We sell to roofers, gutter fitters and duct installers, who trim sheet metal on site with one hand while the other holds the sheet.
We need a pair of aviation tin snips for straight cuts, to be made in our own hand-tool works.

1. Cut 1.2 mm mild steel and 0.8 mm stainless sheet. The squeeze should stay under 350 N anywhere along the cut, with worn edges too.
2. Nothing may break or bend for good when a strong user squeezes with 350 N on whatever is between the jaws.
3. Each full squeeze should cut at least 28 mm of the 1.2 mm sheet.
4. The snips open by themselves when the hand relaxes. Small hands use them too, so the open grips should span no more than 100 mm at the forefinger.
5. They lock shut for carrying. The thumb of the hand that holds them locks and frees them. Squeezing open snips with the lock already set must do no damage.
6. No longer than 280 mm and no heavier than 500 g, since they hang from a belt all day.
7. They hang in shops and vans on a hook of 3 mm wire.
8. They live in damp vans and are used with wet or oily hands. Owners keep them for years, so looseness between the blades must be curable with a common screwdriver and spanner.
9. We plan 200,000 a year, at a factory cost of no more than €7 each.
10. The tool room can take on only one new large die for the cutting members. Assembly is by hand at benches, with simple jigs.

# The design

**What the hand and the sheet ask for**

A sharp edge needs about 0.5 × 1.2² × 320 MPa / tan 16.5° = 780 N to shear 1.2 mm mild steel at mid-edge. I allow 1,800 N for worn edges, acting 37 mm ahead of the centre bolt. Stainless at 0.8 mm has 0.44 of the thickness squared and up to twice the strength, so mild steel governs.

A palm behind a finger guard centres about 152 mm behind the bolt. For strength I take 378 N there, 8 % over the brief's 350 N.

**One pivot or two stages**

Plain snips with one pivot are cheaper. At the full 280 mm length the hand could sit 178 mm behind the bolt, and the same edges would take 1,800 × 37 / 178 = 374 N. That is over the limit before any friction.

So the handles get their own pivot, 21.5 mm behind the bolt, and pull the blades' tangs together through two rivets. Shut, these sit 27 mm behind the handle pivot and 48.5 mm behind the bolt. The gain at mid-edge is (130.5 / 27) × (48.5 / 37) = 6.3, so the hand gives about 285 N. The snips come out 254 mm long.

The handle pivot floats. It moves about 1.9 mm toward the bolt as the jaws close, and the tangs are hollowed to clear it.

**How far to open**

The handles swing 32 degrees and the jaws 16.9. The forefinger lies 93.5 mm behind the handle pivot, where the shut grips measure 47.5 mm across. Open, they span 2 × 93.5 × sin 16° + 47.5 × cos 16° = 97 mm. Play in the tang rivets and an open stop a degree out can bring that to about 101 mm, which is over the limit. A 40 degree swing would spread them to about 108 mm, which is too wide.

With the jaws open, 1.2 mm sheet enters to 25 mm from the bolt, so a squeeze cuts about 29 mm. That takes a flat edge: one crowned to a 100 mm radius would stop the sheet 30 mm from the bolt and cut only about 24 mm. Longer jaws could also save the cut, but they carry the load further out and spare the hand nothing.

**Two blades from one die**

One large die means one forging for both blades: the second is the first turned over. They differ only in machining. The near blade is bored and counterbored for the bolt; the far blade is bored and tapped, and its edge has serrations 0.2 mm deep to hold the sheet.

Flat blanked blades would need no forging die, but each tang has to jog 4 mm toward the shear plane to sit centrally in its handle. Forging gives that jog along with the tapered jaw and thick hub. It asks for 6 degrees of draft, rounded corners and stock on the working faces.

The steel is 42CrMo4, tempered tough, with only the jaw induction-hardened, to about 56 HRC. Hard chrome protects the blades. Each edge is an arc of about 133 mm radius, so the crossing angle grows from 11 to 24 degrees toward the tip and the hand's effort varies little. From the crown forward each jaw leans up to 0.025 mm over the shear plane, which presses the edges together where they cross.

At 378 N each tang rivet carries 378 × 130.5 / 27 = 1,830 N with the snips shut, and 378 × 119.2 / 22.9 = 1,970 N with them fully open. In the blade's neck, about 12 × 7.6 mm, plain bending is then 1,970 × 32 / 182 = 346 MPa. The jog concentrates this, so its hollow corners have a 10 mm radius. I estimate a peak of 800 MPa against a yield of about 880 MPa.

**A bolt that takes up wear**

The M8 × 1 centre bolt screws into the far blade until the play is gone, and a thin nut locks it. Its 8.96 mm plain shank crosses the shear plane and runs 2 mm into a smooth seat, which helps to keep side load off the thread. The seat leaves 0.5 mm for later adjustment. The tip is slotted for a screwdriver, and the nut takes a 13 mm spanner.

**Handles light enough for the belt**

Solid steel bars of the same outline would add well over 100 g under the grips alone and break the 500 g limit. I use U-channels pressed from 1.8 mm C45 strip and hardened. Bending peaks in the plain channel at about 230 MPa, some 116 mm behind the bolt: 378 N × 36 mm over a section modulus of 60 mm³. Edges and holes see more.

The ears of the two handles interleave on the pivot rivet. All rivets are headed from 23MnB4 and left soft, so that they can be set cold. A shoulder on each keeps setting from pinching the joint. A tang rivet bends at 985 N × 3.7 mm / 19.7 mm³ = 185 MPa.

**Stops, spring and lock**

Heels under the two tang eyes meet on the centre line when the snips shut, so the lock takes none of the squeeze. Opening ends when each handle's web meets a shoulder on its tang. Heel and shoulder are milled. A degree of swing is only 0.05 mm at the shoulder, so it is milled in one clamping with the tang hole.

A torsion spring of 1.8 mm wire round the pivot pushes the tangs apart, with about 295 N mm open and 630 N mm shut. At the hand that is 630 / 130.5 = 4.8 N.

The lock is a 3 mm steel hook in the upper handle that catches a pin in the lower one. Its mouth is an arc about its own pivot, so the pull of the spring cannot turn it. A PA6 thumb slide is moulded round its tail, and a sprung ball holds it at either end of its 18 degrees. A slope under the beak lets a rising catch pin push a set hook aside.

**Grips without screws**

Each grip is a polypropylene core with a soft TPE skin moulded over it. The core presses onto the channel over three crush ribs, and two barbs on the handle snap into a window. This saves screws and bench time. The lower grip has a finger guard. The upper one ends in a loop with a 4 × 10.5 mm slot.

**Bought parts and bench order**

The thin nut, the spacer inside the spring and the 3 mm ball are standard parts.

1. Lay the blades together with the spring between their tangs, then fit bolt, nut and spacer.
2. Put hook, slide, detent spring and ball into the upper handle and set the hook pin.
3. In a jig, with the jaws open, slide both handles over the tangs. Set the pivot rivet, both tang rivets and the catch pin.
4. Adjust the bolt, lock the nut and make a test cut.
5. Press on the grips.

**Check against the brief**

1. Squeeze under 350 N: to be tested. I calculate about 285 N all along the cut, before friction.
2. No damage at 350 N: to be tested. Of the parts worked out, the blade's neck has the least in hand, a tenth by estimate. Its notch stress has to be calculated before release, for years of cutting too, and the neck deepened if it falls short. The jaw needs the same sum: a hard object at the tip puts about 1,600 N on its thin, serrated end.
3. Cut of 28 mm: about 29 mm as drawn, at 32 degrees of swing, but not yet shown for made parts. If the open stop falls a degree short, about 28.4 mm remains; at 3 degrees short it would be only 26.6 mm. So the handle's web end needs the shoulder's accuracy: together they must hold a degree, 0.05 mm, from their rivet holes.
4. Self-opening: to be tested against edge drag. Span of 100 mm: not shown, though about 97 mm as drawn. The spring takes up the tang rivets' play at the open stop: half of 0.15 mm is worth 1.5 degrees there and brings the span to about 99.4 mm, which leaves the stop itself almost no error. Whether the span stays under 100 mm, with the play in the rivets, is to be tested, once the shoulder has been moved about 0.075 mm toward the web to take back that play.
5. Lock: thumb operation to be tested. The travel is only 5.2 mm, but the pad stands less than 1 mm proud of the grip. The harmless squeeze with the lock set is to be tested.
6. Length: met, 254 mm. Mass: met, 404 g.
7. Wire hook: met, with a 4 mm slot.
8. Adjustment with common tools: met. Wet hands: to be tested. Damp: not met. The blackened handles, rivets, hook and opening spring depend on oil and will rust once it is wiped off. That stays open: they need a lasting coat, such as zinc flake.
9. €7: not costed; forging, machining, moulds and bench time have to be priced first. The shared forging, pressed handles and screwless grips serve it.
10. One large die and bench assembly: met.

design.py (build123d, millimetres) builds the pieces and their assembly, and ends with product, the parts list, where each made piece names the folder of its shop programs. Its other words: bodies: what moves as one, the first standing still; joins: how the copies of a body hold; joints: a tree, each at 0 in the pose drawn; after: joints that move first; holds_by: the pair that keeps a setting, or hand, or load; stops: copies that meet at the end of a range; loops: pins that close a linkage; followers: pushed along until they touch; springs: their two ends; order: each copy with the way it comes from, and how far; show: about six seconds of the product at work; stands: false if it is held, hung or bolted down; set: formed after fitting; yearly: how many are made in a year; spec: the ratings, loads, sizes and flows of such a product; aside: pushed off its place meanwhile.

FILE: design.py
"""Compound-action aviation snips, lying shut and locked.

Blades, handles and grips are built about the centre bolt, with x toward the grips and z = 0 in the shear plane.
The far blade and the lower handle and grip are built back upward like their mates, and turned over about x.
"""
import functools
import math

from build123d import *


def tan(degrees):
    return math.tan(math.radians(degrees))


# Linkage
PIVOT_X = 21.5
TANG_PIN = (48.5, 11)
LOCK_PIN = (69.5, 11.5)
SWING = 32  # between the handles
LOCK_SWING = 18
HANDLE_ARM = math.hypot(TANG_PIN[0] - PIVOT_X, TANG_PIN[1])
HANDLE_ANGLE = math.degrees(math.asin(TANG_PIN[1] / HANDLE_ARM))
TANG_ARM = math.hypot(*TANG_PIN)
BLADE_SWING = math.degrees(math.asin(HANDLE_ARM * math.sin(math.radians(HANDLE_ANGLE + SWING / 2)) / TANG_ARM) - math.asin(TANG_PIN[1] / TANG_ARM))

# Blades. Corners are (x, y) or (x, y, radius).
BLADE_T = 8
FORGE_DRAFT = 6
FORGE_R = 0.8
EYE_R = 6
EDGE = [(-57, 0), (-32, 3.1), (-16, 2.6)]  # the crowned cutting edge, from beyond the tip to the throat
RUN_OUT_R, RUN_OUT_ANGLE = 3, 60  # land and bevel leave the throat on this arc, so that the jaw's root has no notch
EDGE_ANGLE = 75  # of the ground land
LAND_W, LAND_H = 0.5, 2.1
SET, SET_X = 0.025, EDGE[1][0]  # from the crown on, each jaw leans over the shear plane, this far at the edge's end, so that the edges press where they cross
TOOTH_COUNT, TOOTH_DEPTH = 34, 0.2  # the far blade's serrations
TIP_X, HUB_X = -55.5, 13
JAW = [(-11, 2.7, 5), (-33.5, 6.5, 90), (TIP_X, 1.1, 1.1), (TIP_X, -1.4, 1.1), (-30, -7.3, 400)]  # as forged, with stock on the edge
HUB = [(11.6, -13.3, 12), (13.4, 10.1, 8.6)]  # then the hollow that clears the handles' noses
EYE = [(TANG_PIN[0] + EYE_R, 4.05, EYE_R), (TANG_PIN[0] + EYE_R, TANG_PIN[1] + EYE_R, 5.5)]
TANG_TOP, TANG_BOTTOM = BLADE_T / 2, -BLADE_T / 2
BOSS_D, BOSS_TOP = 9.6, 6  # on the eye; it fills the handle's nose
STOP_STOCK, STOP_CUTTER_D = 1, 6  # both stops are milled
HEEL_W, HEEL_R, HEEL_Z = 7, 2, (-1.8, 3)  # the closed stop: the heels under the two eyes meet on the centre line
SHOULDER_X, SHOULDER_Y = 44.1, 20.2  # the open stop, and where its flat begins
SHOULDER = [(SHOULDER_X + STOP_STOCK, TANG_PIN[1] + EYE_R, 1.5), (SHOULDER_X + STOP_STOCK, 22.3, 1.5)]
STOP_CUTS = [[(SHOULDER_X + STOP_CUTTER_D / 2, SHOULDER_Y + run) for run in (STOP_CUTTER_D, 0)], [(TANG_PIN[0] + run, -STOP_CUTTER_D / 2) for run in (HEEL_W, -HEEL_W)]]
JAW_TOP = [(-57, 2.4), (-32, 6.2), (-11.5, BLADE_T)]  # (x, z)
BEVEL_CREST = [(-57, -6.4), (-40, -5), (-19, -3.8), (-13.7, -2.2), (-10.4, 1.5)]
TANG_BACK = [(32, 21, 60), (20, 21, 20), (9, 18, 40), (0.5, 14, 15)]
JOG_AT, JOG_RUN, JOG_SLANT, JOG_R = (15, 14), 5, 18, 3
JOG_FILLET = 10  # in the jog's two hollow corners, where the neck is most loaded
PARTING_Z = 1.3
FACE_RELIEF = 0.4  # the shear face stands this proud of the neck
FACE_STOCK = 1.2
FACE_STEP = [(-2.5, 16), (11.3, 8.6, 12), (16, -1)]
FACE_END_X, FACE_END_Y = 13.7, 14.4  # the shear face is ground this far, short of the jog's fillet
DIE_MARK, DIE_MARK_D, DIE_MARK_DEPTH = (26, 15.5), 8.4, 0.3

# Centre bolt; its thread and nut are ISO metric fine M8 x 1
THREAD_D, THREAD_PITCH = 8, 1
BORE_D, RECESS_D, RECESS_DEPTH, RECESS_R = 9, 13, 2.5, 0.5
BOLT_SEAT = BLADE_T - RECESS_DEPTH  # the bolt is turned in until its head bears here, and is then locked
BOLT_PLAY = 0.04  # across the shank
PILOT_L, TAKE_UP = 2, 0.5  # the plain shank runs on into the far blade, and leaves room there to take up wear
PILOT_DEPTH = PILOT_L + THREAD_PITCH + TAKE_UP  # of its seat, which also takes the run-out of the bolt's thread
BOLT_HEAD_D, BOLT_HEAD_H, BOLT_HEAD_R = 12.5, 2.3, 0.4
DOME_D, DOME_STEP, DOME_H = 9.5, 0.3, 1.2
BLANK_D, BOLT_CHAMFER, SHOULDER_CHAMFER = THREAD_D - 0.65 * THREAD_PITCH, 0.6, 0.3
BOLT_HEAD = [(BOLT_HEAD_D / 2, 0), (BOLT_HEAD_D / 2, BOLT_HEAD_H), (DOME_D / 2, BOLT_HEAD_H), (DOME_D / 2 - DOME_STEP / 2, BOLT_HEAD_H + DOME_STEP)]
BOLT_SHOULDER_L, BOLT_L = BOLT_SEAT + PILOT_L, 19.5
DRIVE_W, DRIVE_DEPTH = 1.2, 1.6  # a slot in the tip, for an ISO 2380 screwdriver 1.0 x 5.5

# Handles
SHEET = 1.8
BEND_R = 1.5 * SHEET
EAR_PLAY, EYE_PLAY = 0.2, 0.3  # between two ears; on each side of a tang's eye
NOSE_GAP = BOSS_TOP - TANG_BOTTOM + 2 * EYE_PLAY  # inside the nose
STAGGER = (SHEET + EAR_PLAY) / 2  # each nose lies this far off the shear plane, so that the walls interleave
NOSE_TOP, NOSE_BOTTOM = STAGGER + NOSE_GAP / 2 + SHEET, STAGGER - NOSE_GAP / 2 - SHEET
NOSE_R, NOSE_FROM, NOSE_ARC = 8, 113.5, 170.5
WEB_X = 45.59  # the web's end, which meets the tang's shoulder at the full swing
NOTCH = (WEB_X, 18.8, 2.5)
STEP_X, STEP_RUN, STEP_R = 55, 5, 4
CHANNEL_HALF, CHANNEL_TAPER = 8.8, 1  # behind the step
LOCK_HALF = CHANNEL_HALF - (LOCK_PIN[0] - STEP_X - STEP_RUN) * tan(CHANNEL_TAPER)
FORM_X = (8, 200)  # the channel before it is trimmed
UPPER_SPINE = [(FORM_X[0], 20.2), (63, 24.3, 10), (80, 23, 20), (96, 19.8, 20), (FORM_X[1], 11.9)]
LOWER_SPINE = [(FORM_X[0], 20.2), (68.5, 24.8, 10), (82, 24.3, 15), (92, 21.9, 15), (FORM_X[1], 17.8)]
UPPER_RIM = [(76, 5.5, 60), (98, 8.4, 60), (116, 9.7, 60), (179.5, 6.2, 1), (186.5, 18)]  # under the grip
LOWER_RIM = [(77, 5.7, 2), (80, 7.9, 4), (98, 11, 60), (124, 13.1, 60), (190, 13.3, 1), (195.5, 22)]  # under the grip
SLOT_X, SLOT_W, SLOT_R = (65.7, 77.3), 7.6, 0.8  # its ends stop the thumb slide
BARB_X, BARB_L, BARB_H = 170.5, 5, 0.7  # on both rims; they snap into a window of the grip

# Rivets and lock pins
PIN_HOLE, PIN_PLAY = 6, 0.15
TAIL_STEP = 1  # a tail is this much thinner than the shank, whose shoulder keeps the walls apart
RIVET_HEAD_D, PIVOT_HEAD_D, RIVET_HEAD_H, RIVET_HEAD_R = 7.4, 8.4, 1.3, 0.5
SET_LIP, SET_H = 1.2, 1.2  # the upset end
TAIL_D = PIN_HOLE - TAIL_STEP
UPPER_HOLES = [(PIVOT_X, 0, PIN_HOLE, PIN_HOLE), (*TANG_PIN, PIN_HOLE, TAIL_D), (*LOCK_PIN, PIN_HOLE, TAIL_D)]  # x, y, near wall, far wall
LOWER_HOLES = [(x, y, TAIL_D, PIN_HOLE) for x, y, *_ in UPPER_HOLES]  # turned over, so the far wall comes first
TANG_RIVET = (RIVET_HEAD_D, SHEET + NOSE_GAP)  # head, length to the shoulder
PIVOT_RIVET = (PIVOT_HEAD_D, 2 * NOSE_TOP - SHEET + PIN_PLAY)
LOCK_RIVET = (RIVET_HEAD_D, 2 * LOCK_HALF - SHEET)

# Opening spring, its bush and the jam nut
WIRE, COIL_R, COIL_PITCH, COIL_TURNS, LEG_L, PRELOAD = 1.8, 7.2, 1.83, 3.5, 28, 28
LEG_SEAT_R = EYE_R - (PARTING_Z + COIL_TURNS * COIL_PITCH / 2) * tan(FORGE_DRAFT)  # each leg lies on the eye of a tang, between heel and ear
LEG_ANGLE = math.degrees(math.asin((COIL_R + LEG_SEAT_R + WIRE / 2) / HANDLE_ARM)) - HANDLE_ANGLE
COIL_ANGLE = 360 * COIL_TURNS + 2 * LEG_ANGLE
COIL_H = COIL_PITCH * COIL_ANGLE / 360
LEG_WAY = Vector(1, 0).rotate(Axis.Z, LEG_ANGLE)
LEG_TIP = Vector(0, -COIL_R, COIL_H / 2).rotate(Axis.Z, LEG_ANGLE) + LEG_WAY * LEG_L
BUSH_D, BUSH_BORE, BUSH_L = 12, 6.2, 8
NUT_AF, NUT_H, NUT_CHAMFER = 13, 4, 0.8

# Lock hook, about its pin
HOOK_T = 3
HOOK_REACH = 2 * LOCK_PIN[1]
TAIL_W, TAIL_FLARE, TAIL_TOP = 3.4, 0.7, 14.5  # a dovetail, which keys the thumb slide
HOOK_BACK = 7
HOOK_R, LIP_R = 1.5, 0.9
HOOK_FRONT = [(-6.2, 4.5, 4), (-6.5, -6, 4), (-15, -11.5, 1.7), (-8.6, -17, 4), (-6.1, -29, 5)]
BEAK_X, BEAK_PLAY, MOUTH_PLAY, MOUTH_SPARE = 3.6, 0.3, 1.2, 1  # the catch pin's room below and above it, and in degrees ahead of it
LEAD_IN = [(-7.4, -33, LIP_R), (-1, -30.8, 8), (BEAK_X, -28, LIP_R)]  # the rising catch pin pushes a set hook aside

# Thumb slide, about the hook pin
SLIDE_R, SLIDE_L = 16.5, 7.6
RIB_COUNT, RIB_PITCH, RIB_H = 5, 5.2, 0.4
SLIDE_W = 6  # it passes through the handle's slot
HUB_D, HUB_PLAY, SLIDE_DRAFT = 10, 0.2, 1  # its hub centres the hook in the channel

# Detent: a sprung ball in the thumb slide drops into one of two holes in the handle's far wall
BALL_D, DETENT_R, DETENT_FROM, DETENT_HOLE = 3, 14, 13, 2.2
DETENT = Vector(DETENT_R, 0).rotate(Axis.Z, DETENT_FROM)
DETENT_HOLES = [tuple(Vector(LOCK_PIN) + DETENT.rotate(Axis.Z, -angle))[:2] for angle in (0, LOCK_SWING)]
DETENT_HALF = LOCK_HALF - DETENT.X * tan(CHANNEL_TAPER) - SHEET  # of the room between the walls
BALL_DROP = BALL_D / 2 - math.sqrt(BALL_D**2 - DETENT_HOLE**2) / 2
BALL_Z = BALL_D / 2 - BALL_DROP - DETENT_HALF
ARM_W, BARREL_D, BARREL_BORE, BARREL_HALF = 3, 6.4, 3.1, DETENT_HALF - 2 * HUB_PLAY
DETENT_WIRE, DETENT_COILS, DETENT_L, DETENT_FREE = 0.45, 10, 9, 11
DETENT_Z = BALL_Z + math.sqrt(DETENT_WIRE * (BALL_D - DETENT_WIRE))  # where the spring sits on the ball

# Grips: a hard core under a soft, overmoulded skin; a patch is the outline of a skin.
# Rows: x, inner y, outer y, half thickness, fullness of the back, cushion under the skin of the back
SKIN = 1.25
UPPER_ROWS = [
    (61, -1.5, 27.2, 12, 0.95, 0), (72, 0.6, 27.4, 12, 0.95, 0.2), (80, 2.5, 27.4, 12, 0.95, 0.6), (85.5, 3.6, 27.3, 11.8, 0.9, 1),
    (90, 4.4, 24.5, 11.7, 0.85, 0.3), (96, 5.2, 22.3, 11.4, 0.8, 0), (110, 6.8, 22.2, 11.1, 0.75, 0.4), (124, 7.4, 22.2, 10.9, 0.72, 1),
    (140, 6.8, 21.5, 10.6, 0.72, 1.2), (160, 4.9, 19.9, 10.2, 0.72, 1.2), (174, 2.9, 18.8, 9.8, 0.72, 1.2), (181, 1.9, 19.5, 9.4, 0.75, 2.2),
    (187, 1.7, 21.2, 8.8, 0.8, 3.2), (190, 3.2, 20.3, 8, 0.8, 2), (193.8, 8.4, 16.5, 6.2, 0.8, 0), (195, 10.5, 14.1, 2.5, 0.8, 0)]
LOWER_ROWS = [
    (68, 1.6, 28.5, 12, 0.9, 0), (79, 4, 28.5, 12, 0.9, 0), (84.5, 5, 28.4, 11.8, 0.9, 0.2), (89, 6, 26.2, 11.7, 0.8, 0.1),
    (93, 6.7, 25.1, 11.6, 0.75, 0), (98, 7.4, 26.4, 11.4, 0.65, 0.8), (102, 7.9, 30, 11.3, 0.5, 3.6), (105.7, 8.3, 34.7, 11.3, 0.35, 8),
    (109, 8.6, 29.6, 11.2, 0.5, 3.4), (113, 9, 26.2, 11.1, 0.65, 0.9), (119, 9.5, 24.1, 11, 0.72, 0.3), (138, 10.3, 23.2, 10.6, 0.72, 0.2),
    (158, 10.5, 22.2, 10.2, 0.75, 0.2), (172, 9.7, 21.8, 9.9, 0.75, 0.2), (182, 9.2, 22.6, 9.6, 0.75, 0.3), (188.5, 9, 23.4, 9.3, 0.75, 0.9),
    (191.5, 9.2, 23, 8.9, 0.75, 0.8), (197, 15.9, 20.5, 6, 0.75, 0), (198.5, 17.9, 19.7, 4, 0.75, 0)]
UPPER_MOUTH = [(63.2, 30), (65.3, 18.5, 0.8), (62.3, 17, 0.8), (66.3, 4, 6), (74, -1.5)]
LOWER_MOUTH = [(68.8, 31), (70.2, 17.2, 1), (74.6, 16.2, 1), (77.2, 5.5, 1), (80, 0)]
UPPER_PATCH = [(66.3, 30), (69.2, 20.2, 1), (78.3, 19.9, 2), (88.6, 11, 1), (108, 13.3, 200), (132, 13.9, 200), (158, 11.8, 200), (180.3, 9.1, 2), (190.5, 24), (190.5, 30)]
LOWER_PATCH = [(71.8, 38), (73.2, 20, 1), (77.7, 18.8, 1), (80.6, 1), (166, 1), (168, 14.3, 2), (178.3, 14.3, 1.5), (179.5, 11.7, 1), (190.6, 11.7, 1), (199, 23.5), (199, 38)]
UPPER_PULL, LOWER_PULL = -3.75, -1  # the lines on which the grips slide on
SCALLOP_X, SCALLOP_PITCH, SCALLOP_COUNT, SCALLOP_W, SCALLOP_SLANT, SCALLOP_DEPTH = 116, 12.6, 5, 5.4, 20, 0.6
UPPER_SCALLOP_Y, LOWER_SCALLOP_Y = (17.4, 14.4), (16.6, 15)  # where the first and the last run out
HANGER, HANGER_L, HANGER_W, HANGER_SLANT, HANGER_FLARE = (187.8, 11.3), 10.5, 4, 60, 5
LOOP, LOOP_T = [(185.2, 7.6), (194, 3.2), (200, 3.2), (200, 22), (192.6, 22)], 9  # behind the slot the grip steps down to a thinner loop
TROUGHS = [  # open to the upper grip's mouth: end x, y, height, width
    (80, 26, 9, SLOT_W + 0.4),  # for the thumb slide
    (77.5, 2, 10, HOOK_T + 2),  # for the hook
    (74, LOCK_PIN[1], RIVET_HEAD_D + 1, 2 * (LOCK_HALF + RIVET_HEAD_H + 0.3))]  # for the hook pin's heads
WINDOW_H, WINDOW_LAP, WINDOW_PLAY = 1.7, 0.2, 0.3  # round the barbs
UPPER_FAR, LOWER_FAR = -1, 1  # the sign of z on the far side
CRUSH_X, CRUSH_R, CRUSH_H = 100, 0.8, 0.3  # three ribs in each pocket make the press fit; drawn as moulded, this far into the handle
WALL_FIT = 0.04  # between the ribs the pocket's walls lie snug
UPPER_CRUSH_Y, LOWER_CRUSH_Y = 13, 15.7  # where those on the sides begin
HORN_FIN, HORN_FIN_T = [(98, 23), (105.5, 34, 1), (112.5, 22.5)], 3  # the core's rib inside the finger guard

FLOOR = BOLT_L - BOLT_SEAT


def height(corners, x):
    """The y at x of the line through corners."""
    (x0, y0, *_), (x1, y1, *_) = next(pair for pair in zip(corners, corners[1:]) if x <= pair[1][0])
    return y0 + (y1 - y0) * (x - x0) / (x1 - x0)


def shape(corners):
    """A face through corners, rounded where they have a radius."""
    with BuildSketch() as face:
        Polygon(*[c[:2] for c in corners], align=None)
        round_off(face, corners)
    return face.sketch


def round_off(sketch, corners):
    for x, y, *radius in corners:
        if radius:
            fillet(sketch.vertices().sort_by_distance((x, y, 0))[0], radius[0])


@functools.cache
def forging():
    """The forging of both blades, with stock on the shear face, the edge and the stops."""
    top, bottom = TANG_TOP, TANG_BOTTOM
    parting = Plane.XY.offset(PARTING_Z)
    jog = Plane(JOG_AT, x_dir=Vector(1, 0).rotate(Axis.Z, JOG_SLANT), z_dir=Vector(0, -1).rotate(Axis.Z, JOG_SLANT))
    foot = [tuple(p)[:2] for p in edge_points(inset=LAND_W)[::TOOTH_COUNT] + run_out_points(LAND_W)]
    with BuildPart() as levels:  # the side view: jog, raised shear face and tapering jaw
        with BuildSketch(jog):
            add(shape([(-90, FACE_RELIEF), (0, FACE_RELIEF, JOG_FILLET), (JOG_RUN, bottom, JOG_R), (60, bottom),
                       (60, top), (JOG_RUN, top, JOG_FILLET), (0, BLADE_T, JOG_R), (-90, BLADE_T)]))
        extrude(amount=60, both=True)
        with BuildSketch(Plane.XY.offset(FACE_RELIEF)):
            add(shape([(-60, FACE_STEP[0][1]), *FACE_STEP, (FACE_STEP[2][0], -15), (-60, -15)]))
        extrude(amount=-FACE_RELIEF - FACE_STOCK, taper=FORGE_DRAFT)
        with BuildSketch(Plane.XZ):
            with BuildLine():
                ThreePointArc(*JAW_TOP)
                Polyline(JAW_TOP[2], (JAW_TOP[2][0], 10), (JAW_TOP[0][0], 10), JAW_TOP[0])
            make_face()
        extrude(amount=20, both=True, mode=Mode.SUBTRACT)
    with BuildPart() as blank:  # the outline, drafted both ways and rounded
        for depth in (BLADE_T - PARTING_Z + 0.5, bottom - PARTING_Z - 0.5):
            with BuildPart() as half:
                with BuildSketch(parting):
                    add(shape(JAW + HUB + EYE + SHOULDER + TANG_BACK))
                extrude(amount=depth)
                draft(half.faces().filter_by(parting, reverse=True), parting, math.copysign(FORGE_DRAFT, depth))
        add(levels, mode=Mode.INTERSECT)
        flanks = {e for f in blank.faces() if abs(f.normal_at().Z) < 0.3 and f.bounding_box().max.Z > 1 for e in f.edges()}
        faces = [f for f in blank.faces() if f.normal_at().Z > 0.5 or f.normal_at().Z < -0.5 and f.center().X > 0]
        fillet([e for f in faces for e in f.edges() if e in flanks], FORGE_R)
        for z, line in ((LAND_H, foot), (BLADE_T + 0.2, BEVEL_CREST)):  # the wide bevel
            with BuildSketch(Plane.XY.offset(z)):
                with BuildLine():
                    ThreePointArc(*line[:3])
                    ThreePointArc(*line[2:])
                    Polyline(line[4], (line[4][0], 10), (line[0][0], 10), line[0])
                make_face()
        loft(ruled=True, mode=Mode.SUBTRACT)
        with Locations((*DIE_MARK, bottom)):
            Cone(DIE_MARK_D / 2, DIE_MARK_D / 2 - DIE_MARK_DEPTH / 2, DIE_MARK_DEPTH, align=(Align.CENTER, Align.CENTER, Align.MIN), mode=Mode.SUBTRACT)
        with BuildSketch(Plane.XY.offset(top)):
            with Locations(TANG_PIN):
                Circle(BOSS_D / 2)
        extrude(amount=BOSS_TOP - top, taper=FORGE_DRAFT)
        for z in HEEL_Z:
            with BuildSketch(parting):
                with Locations((TANG_PIN[0], -STOP_STOCK)):
                    RectangleRounded(HEEL_W, TANG_PIN[1], HEEL_R, align=(Align.CENTER, Align.MIN))
            extrude(amount=z - PARTING_Z, taper=FORGE_DRAFT)
    return blank.part


def ridge(teeth):
    """How much further a serration's ridge leans back than its flanks."""
    return math.hypot(1, 2 * TOOTH_COUNT * teeth / Edge.make_three_point_arc(*EDGE).length)


def edge_points(teeth=0, inset=0):
    """Points from tip to throat, inset behind the cutting edge; every other one is the root of a serration of depth teeth."""
    edge, count, flank = Edge.make_three_point_arc(*EDGE), 2 * TOOTH_COUNT, ridge(teeth)
    return [edge @ (i / count) + (edge % (i / count)).rotate(Axis.Z, -90) * (inset * flank + teeth * (i % 2) if i < count - 2 else inset) for i in range(count + 1)]


def run_out_points(inset=0, count=2):
    """Points that follow those of the edge, on the arc that leads out of the throat."""
    edge = Edge.make_three_point_arc(*EDGE)
    inward = (edge % 1).rotate(Axis.Z, -90)
    return [edge @ 1 - inward * RUN_OUT_R + inward.rotate(Axis.Z, RUN_OUT_ANGLE * (i + 1) / count) * (RUN_OUT_R + inset) for i in range(count)]


def blade(teeth=0):
    """The forging with its ground face and edge, milled stops and tang hole."""
    beyond = edge_points(inset=-8)
    with BuildPart() as part:
        add(forging())
        with BuildSketch(Plane.XZ):
            Polygon((EDGE[0][0], -SET), (SET_X, 0), (FACE_END_X, 0), (FACE_END_X, -2), (EDGE[0][0], -2), align=None)
        extrude(amount=FACE_END_Y, both=True, mode=Mode.SUBTRACT)
        with BuildSketch():
            for ends in STOP_CUTS:
                with BuildLine(mode=Mode.PRIVATE):
                    cut = Line(*ends)
                SlotArc(cut, STOP_CUTTER_D)
        extrude(amount=BLADE_T, both=True, mode=Mode.SUBTRACT)
        for z in (-SET, BLADE_T + 0.5):
            line, run_out = edge_points(teeth, z / tan(EDGE_ANGLE)), run_out_points(z / tan(EDGE_ANGLE))
            with BuildSketch(Plane.XY.offset(z)):
                with BuildLine():
                    Polyline(line) if teeth else ThreePointArc(*line[::TOOTH_COUNT])
                    ThreePointArc(line[-1], *run_out)
                    Polyline(run_out[-1], beyond[-1], beyond[TOOTH_COUNT], beyond[0], line[0])
                make_face()
        loft(ruled=True, mode=Mode.SUBTRACT)
        with Locations(TANG_PIN):
            Hole(PIN_HOLE / 2)
    return part.part


def make_near_blade():
    with BuildPart() as part:
        add(blade())
        with Locations((0, 0, BLADE_T)):
            CounterBoreHole(BORE_D / 2, RECESS_D / 2, RECESS_DEPTH)
        fillet(part.edges(Select.LAST).filter_by(GeomType.CIRCLE).filter_by(lambda e: abs(e.radius - RECESS_D / 2) < 0.01).sort_by(Axis.Z)[0], RECESS_R)
    return part.part

def make_far_blade():
    with BuildPart() as part:
        add(blade(TOOTH_DEPTH))
        with Locations(Plane.YX):
            CounterBoreHole(THREAD_D / 2, BORE_D / 2, PILOT_DEPTH)
    return part.part

def make_centre_bolt():
    """The head's bearing face is at z = 0."""
    shoulder, thread, neck, run_out = (BORE_D - BOLT_PLAY) / 2, THREAD_D / 2, BLANK_D / 2, -BOLT_SHOULDER_L - THREAD_PITCH
    with BuildPart() as bolt:
        with BuildSketch(Plane.XZ) as section:
            with BuildLine():
                side = Polyline((0, BOLT_HEAD_H + DOME_H), (0, -BOLT_L), (thread - BOLT_CHAMFER, -BOLT_L), (thread, BOLT_CHAMFER - BOLT_L), (thread, run_out),
                                (neck, run_out), (neck, -BOLT_SHOULDER_L - SHOULDER_CHAMFER), (shoulder, -BOLT_SHOULDER_L), (shoulder, 0), *BOLT_HEAD)
                TangentArc(side @ 0, side @ 1, tangent=(1, 0))
            make_face()
            fillet(section.vertices().group_by(Axis.X)[-1], BOLT_HEAD_R)
        revolve(axis=Axis.Z)
        with BuildSketch(Plane.XY.offset(-BOLT_L)):
            Rectangle(2 * THREAD_D, DRIVE_W)
        extrude(amount=DRIVE_DEPTH, mode=Mode.SUBTRACT)
    return bolt.part


def half_width(x):
    return CHANNEL_HALF - (x - STEP_X - STEP_RUN) * tan(CHANNEL_TAPER)


def channel(spine, inset=0):
    """The solid that a handle's outside encloses, or what lies inset within it."""
    start, end = FORM_X
    wall = lambda nose, side: [(start, nose), (STEP_X, nose, STEP_R), (STEP_X + STEP_RUN, side * CHANNEL_HALF, STEP_R), (end, side * half_width(end))]
    with BuildPart() as solid:
        with BuildSketch():
            add(shape([*spine, (end, -15), (start, -15)]))
            offset(amount=-inset)
        extrude(amount=10, both=True)
        with BuildSketch(Plane.XZ):
            add(shape(wall(NOSE_TOP, 1) + wall(NOSE_BOTTOM, -1)[::-1]))
            offset(amount=-inset)
        extrude(amount=30, both=True, mode=Mode.INTERSECT)
        fillet([e for e in solid.edges() if e.center().Y > 10 and abs((e % 0.5).X) > 0.5], BEND_R + SHEET - inset)
    return solid.part


def handle_outline(rim):
    with BuildSketch() as outline:
        with BuildLine():
            nose = CenterArc((PIVOT_X, 0), NOSE_R, NOSE_FROM, NOSE_ARC)
            Polyline(nose @ 1, *[c[:2] for c in rim], (rim[-1][0], 30), (WEB_X, 30), NOTCH[:2], nose @ 0)
        make_face()
        round_off(outline, [*rim, NOTCH])
    return outline.sketch


def handle(spine, rim, holes):
    """A U-channel, open toward its mate, with two ears ahead of its web and two barbs near its tail."""
    with BuildPart() as part:
        add(channel(spine))
        add(channel(spine, SHEET), mode=Mode.SUBTRACT)
        with BuildSketch():
            add(handle_outline(rim))
            Polygon((BARB_X, height(rim, BARB_X) + BARB_H), (BARB_X, height(rim, BARB_X) - BARB_H), (BARB_X + BARB_L, height(rim, BARB_X + BARB_L)), align=None)
        extrude(amount=10, both=True, mode=Mode.INTERSECT)
        for x, y, *sizes in holes:
            for side, size in zip((1, -1), sizes):
                with BuildSketch():
                    with Locations((x, y)):
                        Circle(size / 2)
                extrude(amount=10 * side, mode=Mode.SUBTRACT)
    return part.part


def make_upper_handle():
    with BuildPart() as part:
        add(handle(UPPER_SPINE, UPPER_RIM, UPPER_HOLES))
        with BuildSketch(Plane.XZ):
            with Locations((sum(SLOT_X) / 2, 0)):
                RectangleRounded(SLOT_X[1] - SLOT_X[0], SLOT_W, SLOT_R)
        extrude(amount=-30, mode=Mode.SUBTRACT)
        with BuildSketch():
            with Locations(*DETENT_HOLES):
                Circle(DETENT_HOLE / 2)
        extrude(amount=10 * UPPER_FAR, mode=Mode.SUBTRACT)
    return part.part


def make_lower_handle():
    return handle(LOWER_SPINE, LOWER_RIM, LOWER_HOLES)


def rivet(head_d, shoulder_l):
    """A shoulder rivet as set; the head's bearing face is at z = 0."""
    with BuildPart() as part:
        for d, z, length in ((head_d, 0, RIVET_HEAD_H), (PIN_HOLE - PIN_PLAY, 0, -shoulder_l), (TAIL_D, -shoulder_l, -SHEET), (TAIL_D + 2 * SET_LIP, -shoulder_l - SHEET, -SET_H)):
            with BuildSketch(Plane.XY.offset(z)):
                Circle(d / 2)
            extrude(amount=length)
        ends = part.edges().filter_by(GeomType.CIRCLE).sort_by(Axis.Z)
        fillet([ends[0], ends[-1]], RIVET_HEAD_R)
    return part.part


def make_tang_rivet():
    return rivet(*TANG_RIVET)


def make_pivot_rivet():
    return rivet(*PIVOT_RIVET)


def make_lock_pin():
    return rivet(*LOCK_RIVET)


def make_opening_spring():
    """As it sits, wound up by the shut handles."""
    coil = Helix(COIL_PITCH, COIL_H, COIL_R, (0, 0, -COIL_H / 2)).rotate(Axis.Z, 90 - LEG_ANGLE)
    with BuildPart() as spring:
        with BuildSketch(Plane(coil @ 0, z_dir=coil % 0)):
            Circle(WIRE / 2)
        sweep(path=coil, is_frenet=True)
        for end in spring.faces().filter_by(GeomType.PLANE):
            way = end.normal_at()
            extrude(end, LEG_L, dir=(way.X, way.Y, 0))
    return spring.part


def ring(d, bore, length):
    with BuildPart() as part:
        with BuildSketch():
            Circle(d / 2)
            Circle(bore / 2, mode=Mode.SUBTRACT)
        extrude(amount=length)
    return part.part


def make_spring_bush():
    return ring(BUSH_D, BUSH_BORE, BUSH_L)


def make_detent_spring():
    return ring(BALL_D, BALL_D - 2 * DETENT_WIRE, DETENT_L)


def make_detent_ball():
    with BuildPart() as ball:
        Sphere(BALL_D / 2)
    return ball.part


def make_jam_nut():
    """ISO 8675 M8 x 1"""
    with BuildPart() as nut:
        with BuildSketch():
            RegularPolygon(NUT_AF / 2, 6, major_radius=False)
        extrude(amount=NUT_H)
        with BuildSketch(Plane.XZ):
            bore, flat, corner = THREAD_D / 2, NUT_AF / 2, 0.585 * NUT_AF
            Polygon((bore, 0), (flat, 0), (corner, NUT_CHAMFER), (corner, NUT_H - NUT_CHAMFER), (flat, NUT_H), (bore, NUT_H), align=None)
        revolve(axis=Axis.Z, mode=Mode.INTERSECT)
    return nut.part


def hook_tail():
    """The corners of the hook's tail, from its rear root round to its front root."""
    half = [(TAIL_W / 2, HOOK_FRONT[0][1] + HOOK_R, HOOK_R), (TAIL_W / 2 + TAIL_FLARE, TAIL_TOP, 1)]
    return half + [(-x, y, radius) for x, y, radius in half[::-1]]


def make_lock_hook():
    """The mouth is an arc about the pin; its lower lip, the beak, holds the catch pin."""
    with BuildPart() as hook:
        with BuildSketch() as plate:
            add(shape([*hook_tail(), *HOOK_FRONT, *LEAD_IN, (BEAK_X, -HOOK_REACH), (HOOK_BACK, -HOOK_REACH), (HOOK_BACK, HOOK_FRONT[0][1], 4)]))
            with BuildLine(mode=Mode.PRIVATE):
                mouth = CenterArc((0, 0), HOOK_REACH + (BEAK_PLAY - MOUTH_PLAY) / 2, -90 - MOUTH_SPARE, 30)
            SlotArc(mouth, PIN_HOLE - PIN_PLAY + BEAK_PLAY + MOUTH_PLAY, mode=Mode.SUBTRACT)
            fillet([plate.vertices().sort_by_distance((x, y - HOOK_REACH, 0))[0] for x, y in ((HOOK_BACK, PIN_HOLE / 2), (BEAK_X, -PIN_HOLE / 2))], LIP_R)
            Circle(PIN_HOLE / 2, mode=Mode.SUBTRACT)
        extrude(amount=HOOK_T / 2, both=True)
    return hook.part


def detent_bore():
    """For the ball and its spring; it is open toward the far wall."""
    with BuildPart() as bore:
        with BuildSketch(Plane.XY.offset(DETENT_Z + DETENT_L)):
            with Locations(DETENT):
                Circle(BARREL_BORE / 2)
        extrude(amount=-DETENT_Z - DETENT_L - BARREL_HALF, taper=-SLIDE_DRAFT / 2)
    return bore.part


def make_thumb_slide():
    """Moulded round the hook: a ribbed pad, the hub, and the detent's barrel."""
    with BuildPart() as slide:
        with BuildSketch():
            Circle(SLIDE_R - RIB_H)
            Rectangle(SLIDE_L, SLIDE_R, align=(Align.CENTER, Align.MIN), mode=Mode.INTERSECT)
            with PolarLocations(SLIDE_R - 1.5 * RIB_H, RIB_COUNT, 90 - RIB_PITCH * (RIB_COUNT - 1) / 2, RIB_PITCH * RIB_COUNT):
                Circle(1.5 * RIB_H)
            Rectangle(DETENT_R, ARM_W, DETENT_FROM, align=(Align.MIN, Align.CENTER))
        extrude(amount=SLIDE_W / 2, both=True)
        for centre, d, half in (((0, 0), HUB_D, LOCK_HALF - SHEET - HUB_PLAY), (DETENT, BARREL_D, BARREL_HALF)):
            with BuildSketch():
                with Locations(centre):
                    Circle(d / 2)
            extrude(amount=half, both=True, taper=SLIDE_DRAFT)
        Hole(PIN_HOLE / 2)
        add([make_lock_hook(), detent_bore()], mode=Mode.SUBTRACT)
    return slide.part


def even(rows, count=70):
    """Rows at even steps along the outline, on curves that pass through the given rows and never overshoot them."""
    steps = [math.hypot(b[0] - a[0], max(abs(b[i] - a[i]) for i in (1, 2, 3))) for a, b in zip(rows, rows[1:])]
    rates = [[(v - u) / h for u, v in zip(a, b)] for a, b, h in zip(rows, rows[1:], steps)]
    slopes = [rates[0], *([2 * p * q / (p + q) if p * q > 0 else 0 for p, q in zip(a, b)] for a, b in zip(rates, rates[1:])), rates[-1]]
    for i in range(count):
        s, k = i * sum(steps) / (count - 1), 0
        while k < len(steps) - 1 and s > steps[k]:
            s, k = s - steps[k], k + 1
        t, h = s / steps[k], steps[k]
        yield [(1 + 2 * t) * (1 - t) ** 2 * a + t * (1 - t) ** 2 * h * p + t * t * (3 - 2 * t) * b + t * t * (t - 1) * h * q
               for a, b, p, q in zip(rows[k], rows[k + 1], slopes[k], slopes[k + 1])]


def grip_body(rows, inset=0, cushioned=False):
    """A grip's lofted form, or what lies inset within it. The parting is z = 0."""
    sections = []
    for x, inner, outer, half, full, cushion in even(rows):
        crest = inner + 0.4 * (outer - cushion - inner)
        inner, outer, half = inner + inset, outer - inset - cushion * cushioned, half - inset
        quarters = [[(x, y, 0), (x, y + (crest - y) * 0.05, z * k), (x, crest + (y - crest) * k, z), (x, crest, z)] for z in (half, -half) for y, k in ((inner, 0.92), (outer, full))]
        sections.append(Wire([Edge.make_bezier(*q) for q in quarters]))
    return Solid.make_loft(sections)


def ahead_of(mouth):
    return shape([*mouth, (WEB_X, mouth[-1][1] - 10), (WEB_X, mouth[0][1] + 3)])


def pocket(spine, rim, rib_y, pull):
    """The room for the handle, less a crush rib along each side and one along the back."""
    end, sunk = FORM_X[1], CRUSH_R - CRUSH_H
    sides = [[(x, rib_y + (x - CRUSH_X) * tan(pull), side * (half_width(x) + sunk)) for x in (CRUSH_X, end)] for side in (1, -1)]
    back = [(x, height(spine, x) + sunk, 0) for x in (CRUSH_X, end)]
    with BuildPart() as room:
        add(channel(spine, WALL_FIT))
        extrude(handle_outline(rim), 10, both=True, mode=Mode.INTERSECT)
        for first, last in (*sides, back):
            rib = Vector(last) - Vector(first)
            with BuildSketch(Plane(first, z_dir=rib)):
                Circle(CRUSH_R)
            extrude(amount=rib.length, mode=Mode.SUBTRACT)
    return room.part


@functools.cache
def upper_room():
    """All that the side core keeps free: pocket, mouth and troughs."""
    with BuildPart() as room:
        add(pocket(UPPER_SPINE, UPPER_RIM, UPPER_CRUSH_Y, UPPER_PULL))
        extrude(ahead_of(UPPER_MOUTH), 14, both=True)
        for end, y, height, width in TROUGHS:
            with BuildSketch(Plane((end, y, 0), x_dir=(0, 0, 1), z_dir=Vector(-1, 0).rotate(Axis.Z, UPPER_PULL))):
                RectangleRounded(width, height, 0.8)
            extrude(amount=end - STEP_X - STEP_RUN, taper=-1)
    return room.part


@functools.cache
def lower_room():
    with BuildPart() as room:
        add(pocket(LOWER_SPINE, LOWER_RIM, LOWER_CRUSH_Y, LOWER_PULL))
        extrude(ahead_of(LOWER_MOUTH), 14, both=True)
    return room.part


def skin_zone(rows, patch):
    """What lies within the skin's outline and outside the core."""
    with BuildPart() as zone:
        extrude(shape(patch), 13, both=True)
        add(grip_body(rows, SKIN, cushioned=True), mode=Mode.SUBTRACT)
    return zone.part


def lower_zone():
    """The lower skin's zone, which leaves the core a rib inside the finger guard."""
    with BuildPart() as zone:
        add(skin_zone(LOWER_ROWS, LOWER_PATCH))
        extrude(shape(HORN_FIN), HORN_FIN_T / 2, both=True, mode=Mode.SUBTRACT)
    return zone.part


def scallops(body, heights):
    """Shallow scoops that wrap the back aslant and run out on the sides."""
    first, last = heights
    with BuildPart() as scoops:
        for i in range(SCALLOP_COUNT):
            centre = Vector(SCALLOP_X + i * SCALLOP_PITCH, first + (last - first) * i / (SCALLOP_COUNT - 1))
            for angle in range(-90, 91, 10):
                way = Vector(0, 1).rotate(Axis.X, angle).rotate(Axis.Z, -SCALLOP_SLANT)
                point, normal = max(body.find_intersection_points(Axis(centre, way)), key=lambda hit: hit[0].dot(way))
                fade = (angle / 90) ** 12
                across = Vector(1, 0).cross(normal)
                with BuildSketch(Plane(point + normal * SCALLOP_DEPTH * (1.3 * fade - 1), x_dir=normal.cross(across), z_dir=across)):
                    Trapezoid(SCALLOP_W * (1 - fade / 2) + 2 * SCALLOP_DEPTH, 2 * SCALLOP_DEPTH, 135, align=(Align.CENTER, Align.MIN))
            loft()
    return scoops.part


def hanger_slot():
    with BuildPart() as slot:
        for side in (1, -1):
            with BuildSketch():
                with Locations(HANGER):
                    SlotOverall(HANGER_L, HANGER_W, rotation=HANGER_SLANT)
            extrude(amount=12 * side, taper=-HANGER_FLARE)
            with BuildSketch(Plane.XY.offset(side * LOOP_T / 2)):
                add(shape(LOOP))
            extrude(amount=6 * side, taper=-HANGER_FLARE)
    return slot.part


def window(rim, far):
    """The barbs' seat: a slot across the pocket's floor, open to the grip's far side."""
    x = BARB_X + BARB_L / 2
    with BuildPart() as opening:
        with BuildSketch(Plane.XY.offset(-far * (half_width(x) + WINDOW_PLAY))):
            with Locations((x, height(rim, x) + WINDOW_LAP)):
                Rectangle(BARB_L + 2 * WINDOW_PLAY, WINDOW_H, align=(Align.CENTER, Align.MAX))
        extrude(amount=18 * far, taper=-0.5)
    return opening.part


def make_upper_grip_core():
    with BuildPart() as core:
        add(grip_body(UPPER_ROWS))
        for cut in (skin_zone(UPPER_ROWS, UPPER_PATCH), upper_room(), hanger_slot(), window(UPPER_RIM, UPPER_FAR)):
            add(cut, mode=Mode.SUBTRACT)
    return core.part


def scalloped(rows, heights):
    body = grip_body(rows)
    return body - scallops(body, heights)


def make_upper_grip_skin():
    with BuildPart() as skin:
        add(scalloped(UPPER_ROWS, UPPER_SCALLOP_Y))
        add(skin_zone(UPPER_ROWS, UPPER_PATCH), mode=Mode.INTERSECT)
        add(upper_room(), mode=Mode.SUBTRACT)
    return skin.part


def make_lower_grip_core():
    with BuildPart() as core:
        add(grip_body(LOWER_ROWS))
        for cut in (lower_zone(), lower_room(), window(LOWER_RIM, LOWER_FAR)):
            add(cut, mode=Mode.SUBTRACT)
    return core.part


def make_lower_grip_skin():
    with BuildPart() as skin:
        add(scalloped(LOWER_ROWS, LOWER_SCALLOP_Y))
        add(lower_zone(), mode=Mode.INTERSECT)
    return skin.part


def at(x=0, y=0, z=0):
    """A place measured from the centre bolt and the shear plane."""
    return [x, y, FLOOR + z]

if __name__ == "__main__":
    upper, lower = Location(at()), Location(at(), (180, 0, 0))
    tang_rivet, lock_pin = make_tang_rivet(), make_lock_pin()
    assembly = Compound(children=[
        upper * make_near_blade(),  # Near blade-1
        lower * make_far_blade(),  # Far blade-1
        Location(at(z=BOLT_SEAT)) * make_centre_bolt(),  # Centre bolt-1
        Location(at(z=-BLADE_T), (180, 0, 0)) * make_jam_nut(),  # Jam nut-1
        upper * make_upper_handle(),  # Upper handle-1
        lower * make_lower_handle(),  # Lower handle-1
        Location(at(PIVOT_X, 0, NOSE_TOP + PIN_PLAY)) * make_pivot_rivet(),  # Pivot rivet-1
        Location(at(*TANG_PIN, NOSE_TOP)) * tang_rivet,  # Tang rivet-1
        Location(at(TANG_PIN[0], -TANG_PIN[1], -NOSE_BOTTOM)) * tang_rivet,  # Tang rivet-2
        Location(at(*LOCK_PIN, LOCK_HALF)) * lock_pin,  # Lock pin-1
        Location(at(LOCK_PIN[0], -LOCK_PIN[1], LOCK_HALF)) * lock_pin,  # Lock pin-2
        Location(at(PIVOT_X)) * make_opening_spring(),  # Opening spring-1
        Location(at(PIVOT_X, 0, -BUSH_L / 2)) * make_spring_bush(),  # Spring bush-1
        Location(at(*LOCK_PIN)) * make_lock_hook(),  # Lock hook-1
        Location(at(*LOCK_PIN)) * make_thumb_slide(),  # Thumb slide-1
        Location(at(*DETENT_HOLES[0], DETENT_Z)) * make_detent_spring(),  # Detent spring-1
        Location(at(*DETENT_HOLES[0], BALL_Z)) * make_detent_ball(),  # Detent ball-1
        upper * make_upper_grip_core(),  # Upper grip core-1
        upper * make_upper_grip_skin(),  # Upper grip skin-1
        lower * make_lower_grip_core(),  # Lower grip core-1
        lower * make_lower_grip_skin(),  # Lower grip skin-1
    ])

BLADE_STEEL = "alloy steel 42CrMo4"
HANDLE_STEEL, RIVET_STEEL = "steel C45", "bolt steel 23MnB4"  # the rivets stay soft, to be set
UP = [0, 0, 1]

product = {
    "name": "Compound-action aviation snips",
    "yearly": 200000,

    "pieces": {
        "Near blade": {"folder": "near_blade", "material": BLADE_STEEL, "finish": "steel"},  # both blades are satin hard chrome
        "Far blade": {"folder": "far_blade", "material": BLADE_STEEL, "finish": "steel",
                      "threads": [{"male": False, "d": THREAD_D, "pitch": THREAD_PITCH, "from": [0, 0, PILOT_DEPTH], "to": [0, 0, BLADE_T]}]},
        "Centre bolt": {"folder": "centre_bolt", "material": "bolt steel 23MnB4", "finish": "zinc steel",
                        "threads": [{"male": True, "d": THREAD_D, "pitch": THREAD_PITCH, "from": [0, 0, -BOLT_L], "to": [0, 0, -BOLT_SHOULDER_L - THREAD_PITCH]}]},
        "Jam nut": {"bought": "thin nut ISO 8675 M8 x 1", "material": "steel", "finish": "zinc steel",  # tightened against the far blade, it locks the bolt's setting
                    "threads": [{"male": False, "d": THREAD_D, "pitch": THREAD_PITCH, "from": [0, 0, 0], "to": [0, 0, NUT_H]}]},
        "Upper handle": {"folder": "upper_handle", "material": HANDLE_STEEL, "finish": "blackened steel"},
        "Lower handle": {"folder": "lower_handle", "material": HANDLE_STEEL, "finish": "blackened steel"},
        "Pivot rivet": {"folder": "pivot_rivet", "material": RIVET_STEEL, "finish": "blackened steel", "set": True},
        "Tang rivet": {"folder": "tang_rivet", "material": RIVET_STEEL, "finish": "blackened steel", "set": True},
        "Lock pin": {"folder": "lock_pin", "material": RIVET_STEEL, "finish": "blackened steel", "set": True},
        "Opening spring": {"folder": "opening_spring", "material": "spring steel", "finish": "blackened steel"},
        "Spring bush": {"bought": "round spacer 6.2 x 12 x 8", "material": "steel", "finish": "zinc steel"},
        "Lock hook": {"folder": "lock_hook", "material": "steel C45", "finish": "blackened steel"},
        "Detent spring": {"folder": "detent_spring", "material": "spring steel", "finish": "steel"},
        "Detent ball": {"bought": "BALL 3"},
        "Thumb slide": {"folder": "thumb_slide", "material": "PA6", "finish": "#26282b plastic"},
        "Upper grip core": {"folder": "upper_grip_core", "material": "PP", "finish": "#ee2a24 plastic"},
        "Upper grip skin": {"folder": "upper_grip_skin", "material": "TPE", "finish": "#2e3033 plastic"},
        "Lower grip core": {"folder": "lower_grip_core", "material": "PP", "finish": "#0a9f4e plastic"},
        "Lower grip skin": {"folder": "lower_grip_skin", "material": "TPE", "finish": "#2e3033 plastic"},
    },
    "bodies": {
        "upper handle": ["Upper handle-1"],
        "lower handle": ["Lower handle-1", "Lower grip core-1", "Lower grip skin-1", "Pivot rivet-1", "Tang rivet-2", "Lock pin-2"],
        "near blade": ["Near blade-1"],
        "far blade": ["Far blade-1", "Centre bolt-1", "Jam nut-1"],
        "lock": ["Lock hook-1", "Thumb slide-1"],
        "detent": ["Detent ball-1"],
    },
    "joins": [
        ["Pivot rivet-1", "Lower handle-1", "stake"], ["Tang rivet-1", "Upper handle-1", "stake"], ["Tang rivet-2", "Lower handle-1", "stake"],
        ["Lock pin-1", "Upper handle-1", "stake"], ["Lock pin-2", "Lower handle-1", "stake"], ["Thumb slide-1", "Lock hook-1", "overmould"],
        ["Upper grip core-1", "Upper handle-1", "press"], ["Upper grip core-1", "Upper handle-1", "snap"], ["Upper grip skin-1", "Upper grip core-1", "overmould"],
        ["Lower grip core-1", "Lower handle-1", "press"], ["Lower grip core-1", "Lower handle-1", "snap"], ["Lower grip skin-1", "Lower grip core-1", "overmould"],
    ],
    "joints": [
        {"name": "lock", "type": "hinge", "on": "upper handle", "moves": "lock", "at": at(*LOCK_PIN), "axis": [0, 0, -1], "range": [0, LOCK_SWING], "holds_by": ["Detent ball-1", "Upper handle-1"]},
        {"name": "detent", "type": "slide", "on": "lock", "moves": "detent", "at": at(*DETENT_HOLES[0], BALL_Z), "axis": UP, "range": [0, BALL_DROP]},
        {"name": "handles", "type": "hinge", "on": "upper handle", "moves": "lower handle", "at": at(PIVOT_X), "axis": [0, 0, -1], "range": [0, SWING], "after": {"lock": LOCK_SWING}},
        {"name": "tang", "type": "hinge", "on": "upper handle", "moves": "near blade", "at": at(*TANG_PIN), "axis": [0, 0, -1]},
        {"name": "jaws", "type": "hinge", "on": "near blade", "moves": "far blade", "at": at(), "axis": [0, 0, -1]},
    ],
    "loops": [{"between": ["far blade", "lower handle"], "at": at(TANG_PIN[0], -TANG_PIN[1]), "axis": UP}],
    "followers": [{"joint": "detent", "between": ["Detent ball-1", "Upper handle-1"], "toward": -1}],
    "stops": [
        {"joint": "handles", "at": 0, "between": ["Near blade-1", "Far blade-1"]},
        {"joint": "handles", "at": SWING, "between": ["Upper handle-1", "Near blade-1"]},
        {"joint": "lock", "at": 0, "between": ["Thumb slide-1", "Upper handle-1"]},
        {"joint": "lock", "at": LOCK_SWING, "between": ["Thumb slide-1", "Upper handle-1"]},
    ],
    "springs": [{"copy": "Opening spring-1", "from": ["near blade", at(PIVOT_X + LEG_TIP.X, -LEG_TIP.Y, -LEG_TIP.Z)], "to": ["far blade", at(PIVOT_X + LEG_TIP.X, LEG_TIP.Y, LEG_TIP.Z)]},
                {"copy": "Detent spring-1", "from": ["detent", at(*DETENT_HOLES[0], DETENT_Z)], "to": ["lock", at(*DETENT_HOLES[0], DETENT_Z + DETENT_L)]}],
    "order": [
        {"put": ["Far blade-1"]},
        {"put": ["Opening spring-1"], "from": UP, "travel": 15},  # spring, bush and handles go on in a jig with the jaws open
        {"put": ["Near blade-1"], "from": UP, "travel": 20},
        {"put": ["Centre bolt-1"], "from": UP, "travel": 25},
        {"put": ["Jam nut-1"], "from": [0, 0, -1], "travel": 10},
        {"put": ["Spring bush-1"], "from": UP, "travel": 15},
        {"group": "upper handle", "steps": [
            {"put": ["Lock hook-1"]},
            {"put": ["Thumb slide-1"], "from": [0, 1, 0], "travel": 25},  # slide and skins are moulded on
            {"put": ["Detent spring-1"], "from": [0, 0, -1], "travel": 15},
            {"put": ["Detent ball-1"], "from": [0, 0, -1], "travel": 10},
            {"put": ["Upper handle-1"], "from": [0, 1, 0], "travel": 40, "aside": {"Detent ball-1": [0, 0, 0.6]}},
            {"put": ["Lock pin-1"], "from": UP, "travel": 25}]},
        {"put": ["@upper handle"], "from": [1, 0.5, 0], "travel": 80},
        {"put": ["Lower handle-1"], "from": [1, -0.5, 0], "travel": 80},
        {"put": ["Pivot rivet-1", "Tang rivet-1", "Tang rivet-2", "Lock pin-2"], "from": UP, "travel": 25},
        {"group": "upper grip", "steps": [{"put": ["Upper grip core-1"]}, {"put": ["Upper grip skin-1"], "from": [0, 1, 0], "travel": 25}]},
        {"put": ["@upper grip"], "from": [1, tan(UPPER_PULL), 0], "travel": 130},
        {"group": "lower grip", "steps": [{"put": ["Lower grip core-1"]}, {"put": ["Lower grip skin-1"], "from": [0, -1, 0], "travel": 35}]},
        {"put": ["@lower grip"], "from": [1, -tan(LOWER_PULL), 0], "travel": 130},
    ],
    "show": [{"move": {"lock": LOCK_SWING}, "seconds": 0.7}, {"move": {"handles": SWING}, "seconds": 1}, {"move": {"handles": 0}, "seconds": 1.2},
             {"move": {"handles": SWING}, "seconds": 1}, {"move": {"handles": 0}, "seconds": 1.2}, {"move": {"lock": 0}, "seconds": 0.7}],
    "stands": False,
    "spec": {"size": [254, 62, None], "grams": 404,
             "work": [{"drive": "handles", "by": "hand", "out": "jaws", "travel": round(2 * BLADE_SWING), "newtons": 1800 * 37}],  # N mm: 1.2 mm steel at mid-edge, with worn edges
             "loads": [{"joint": "handles", "newtons": 378, "at": at(152, -22.5)}]},
}
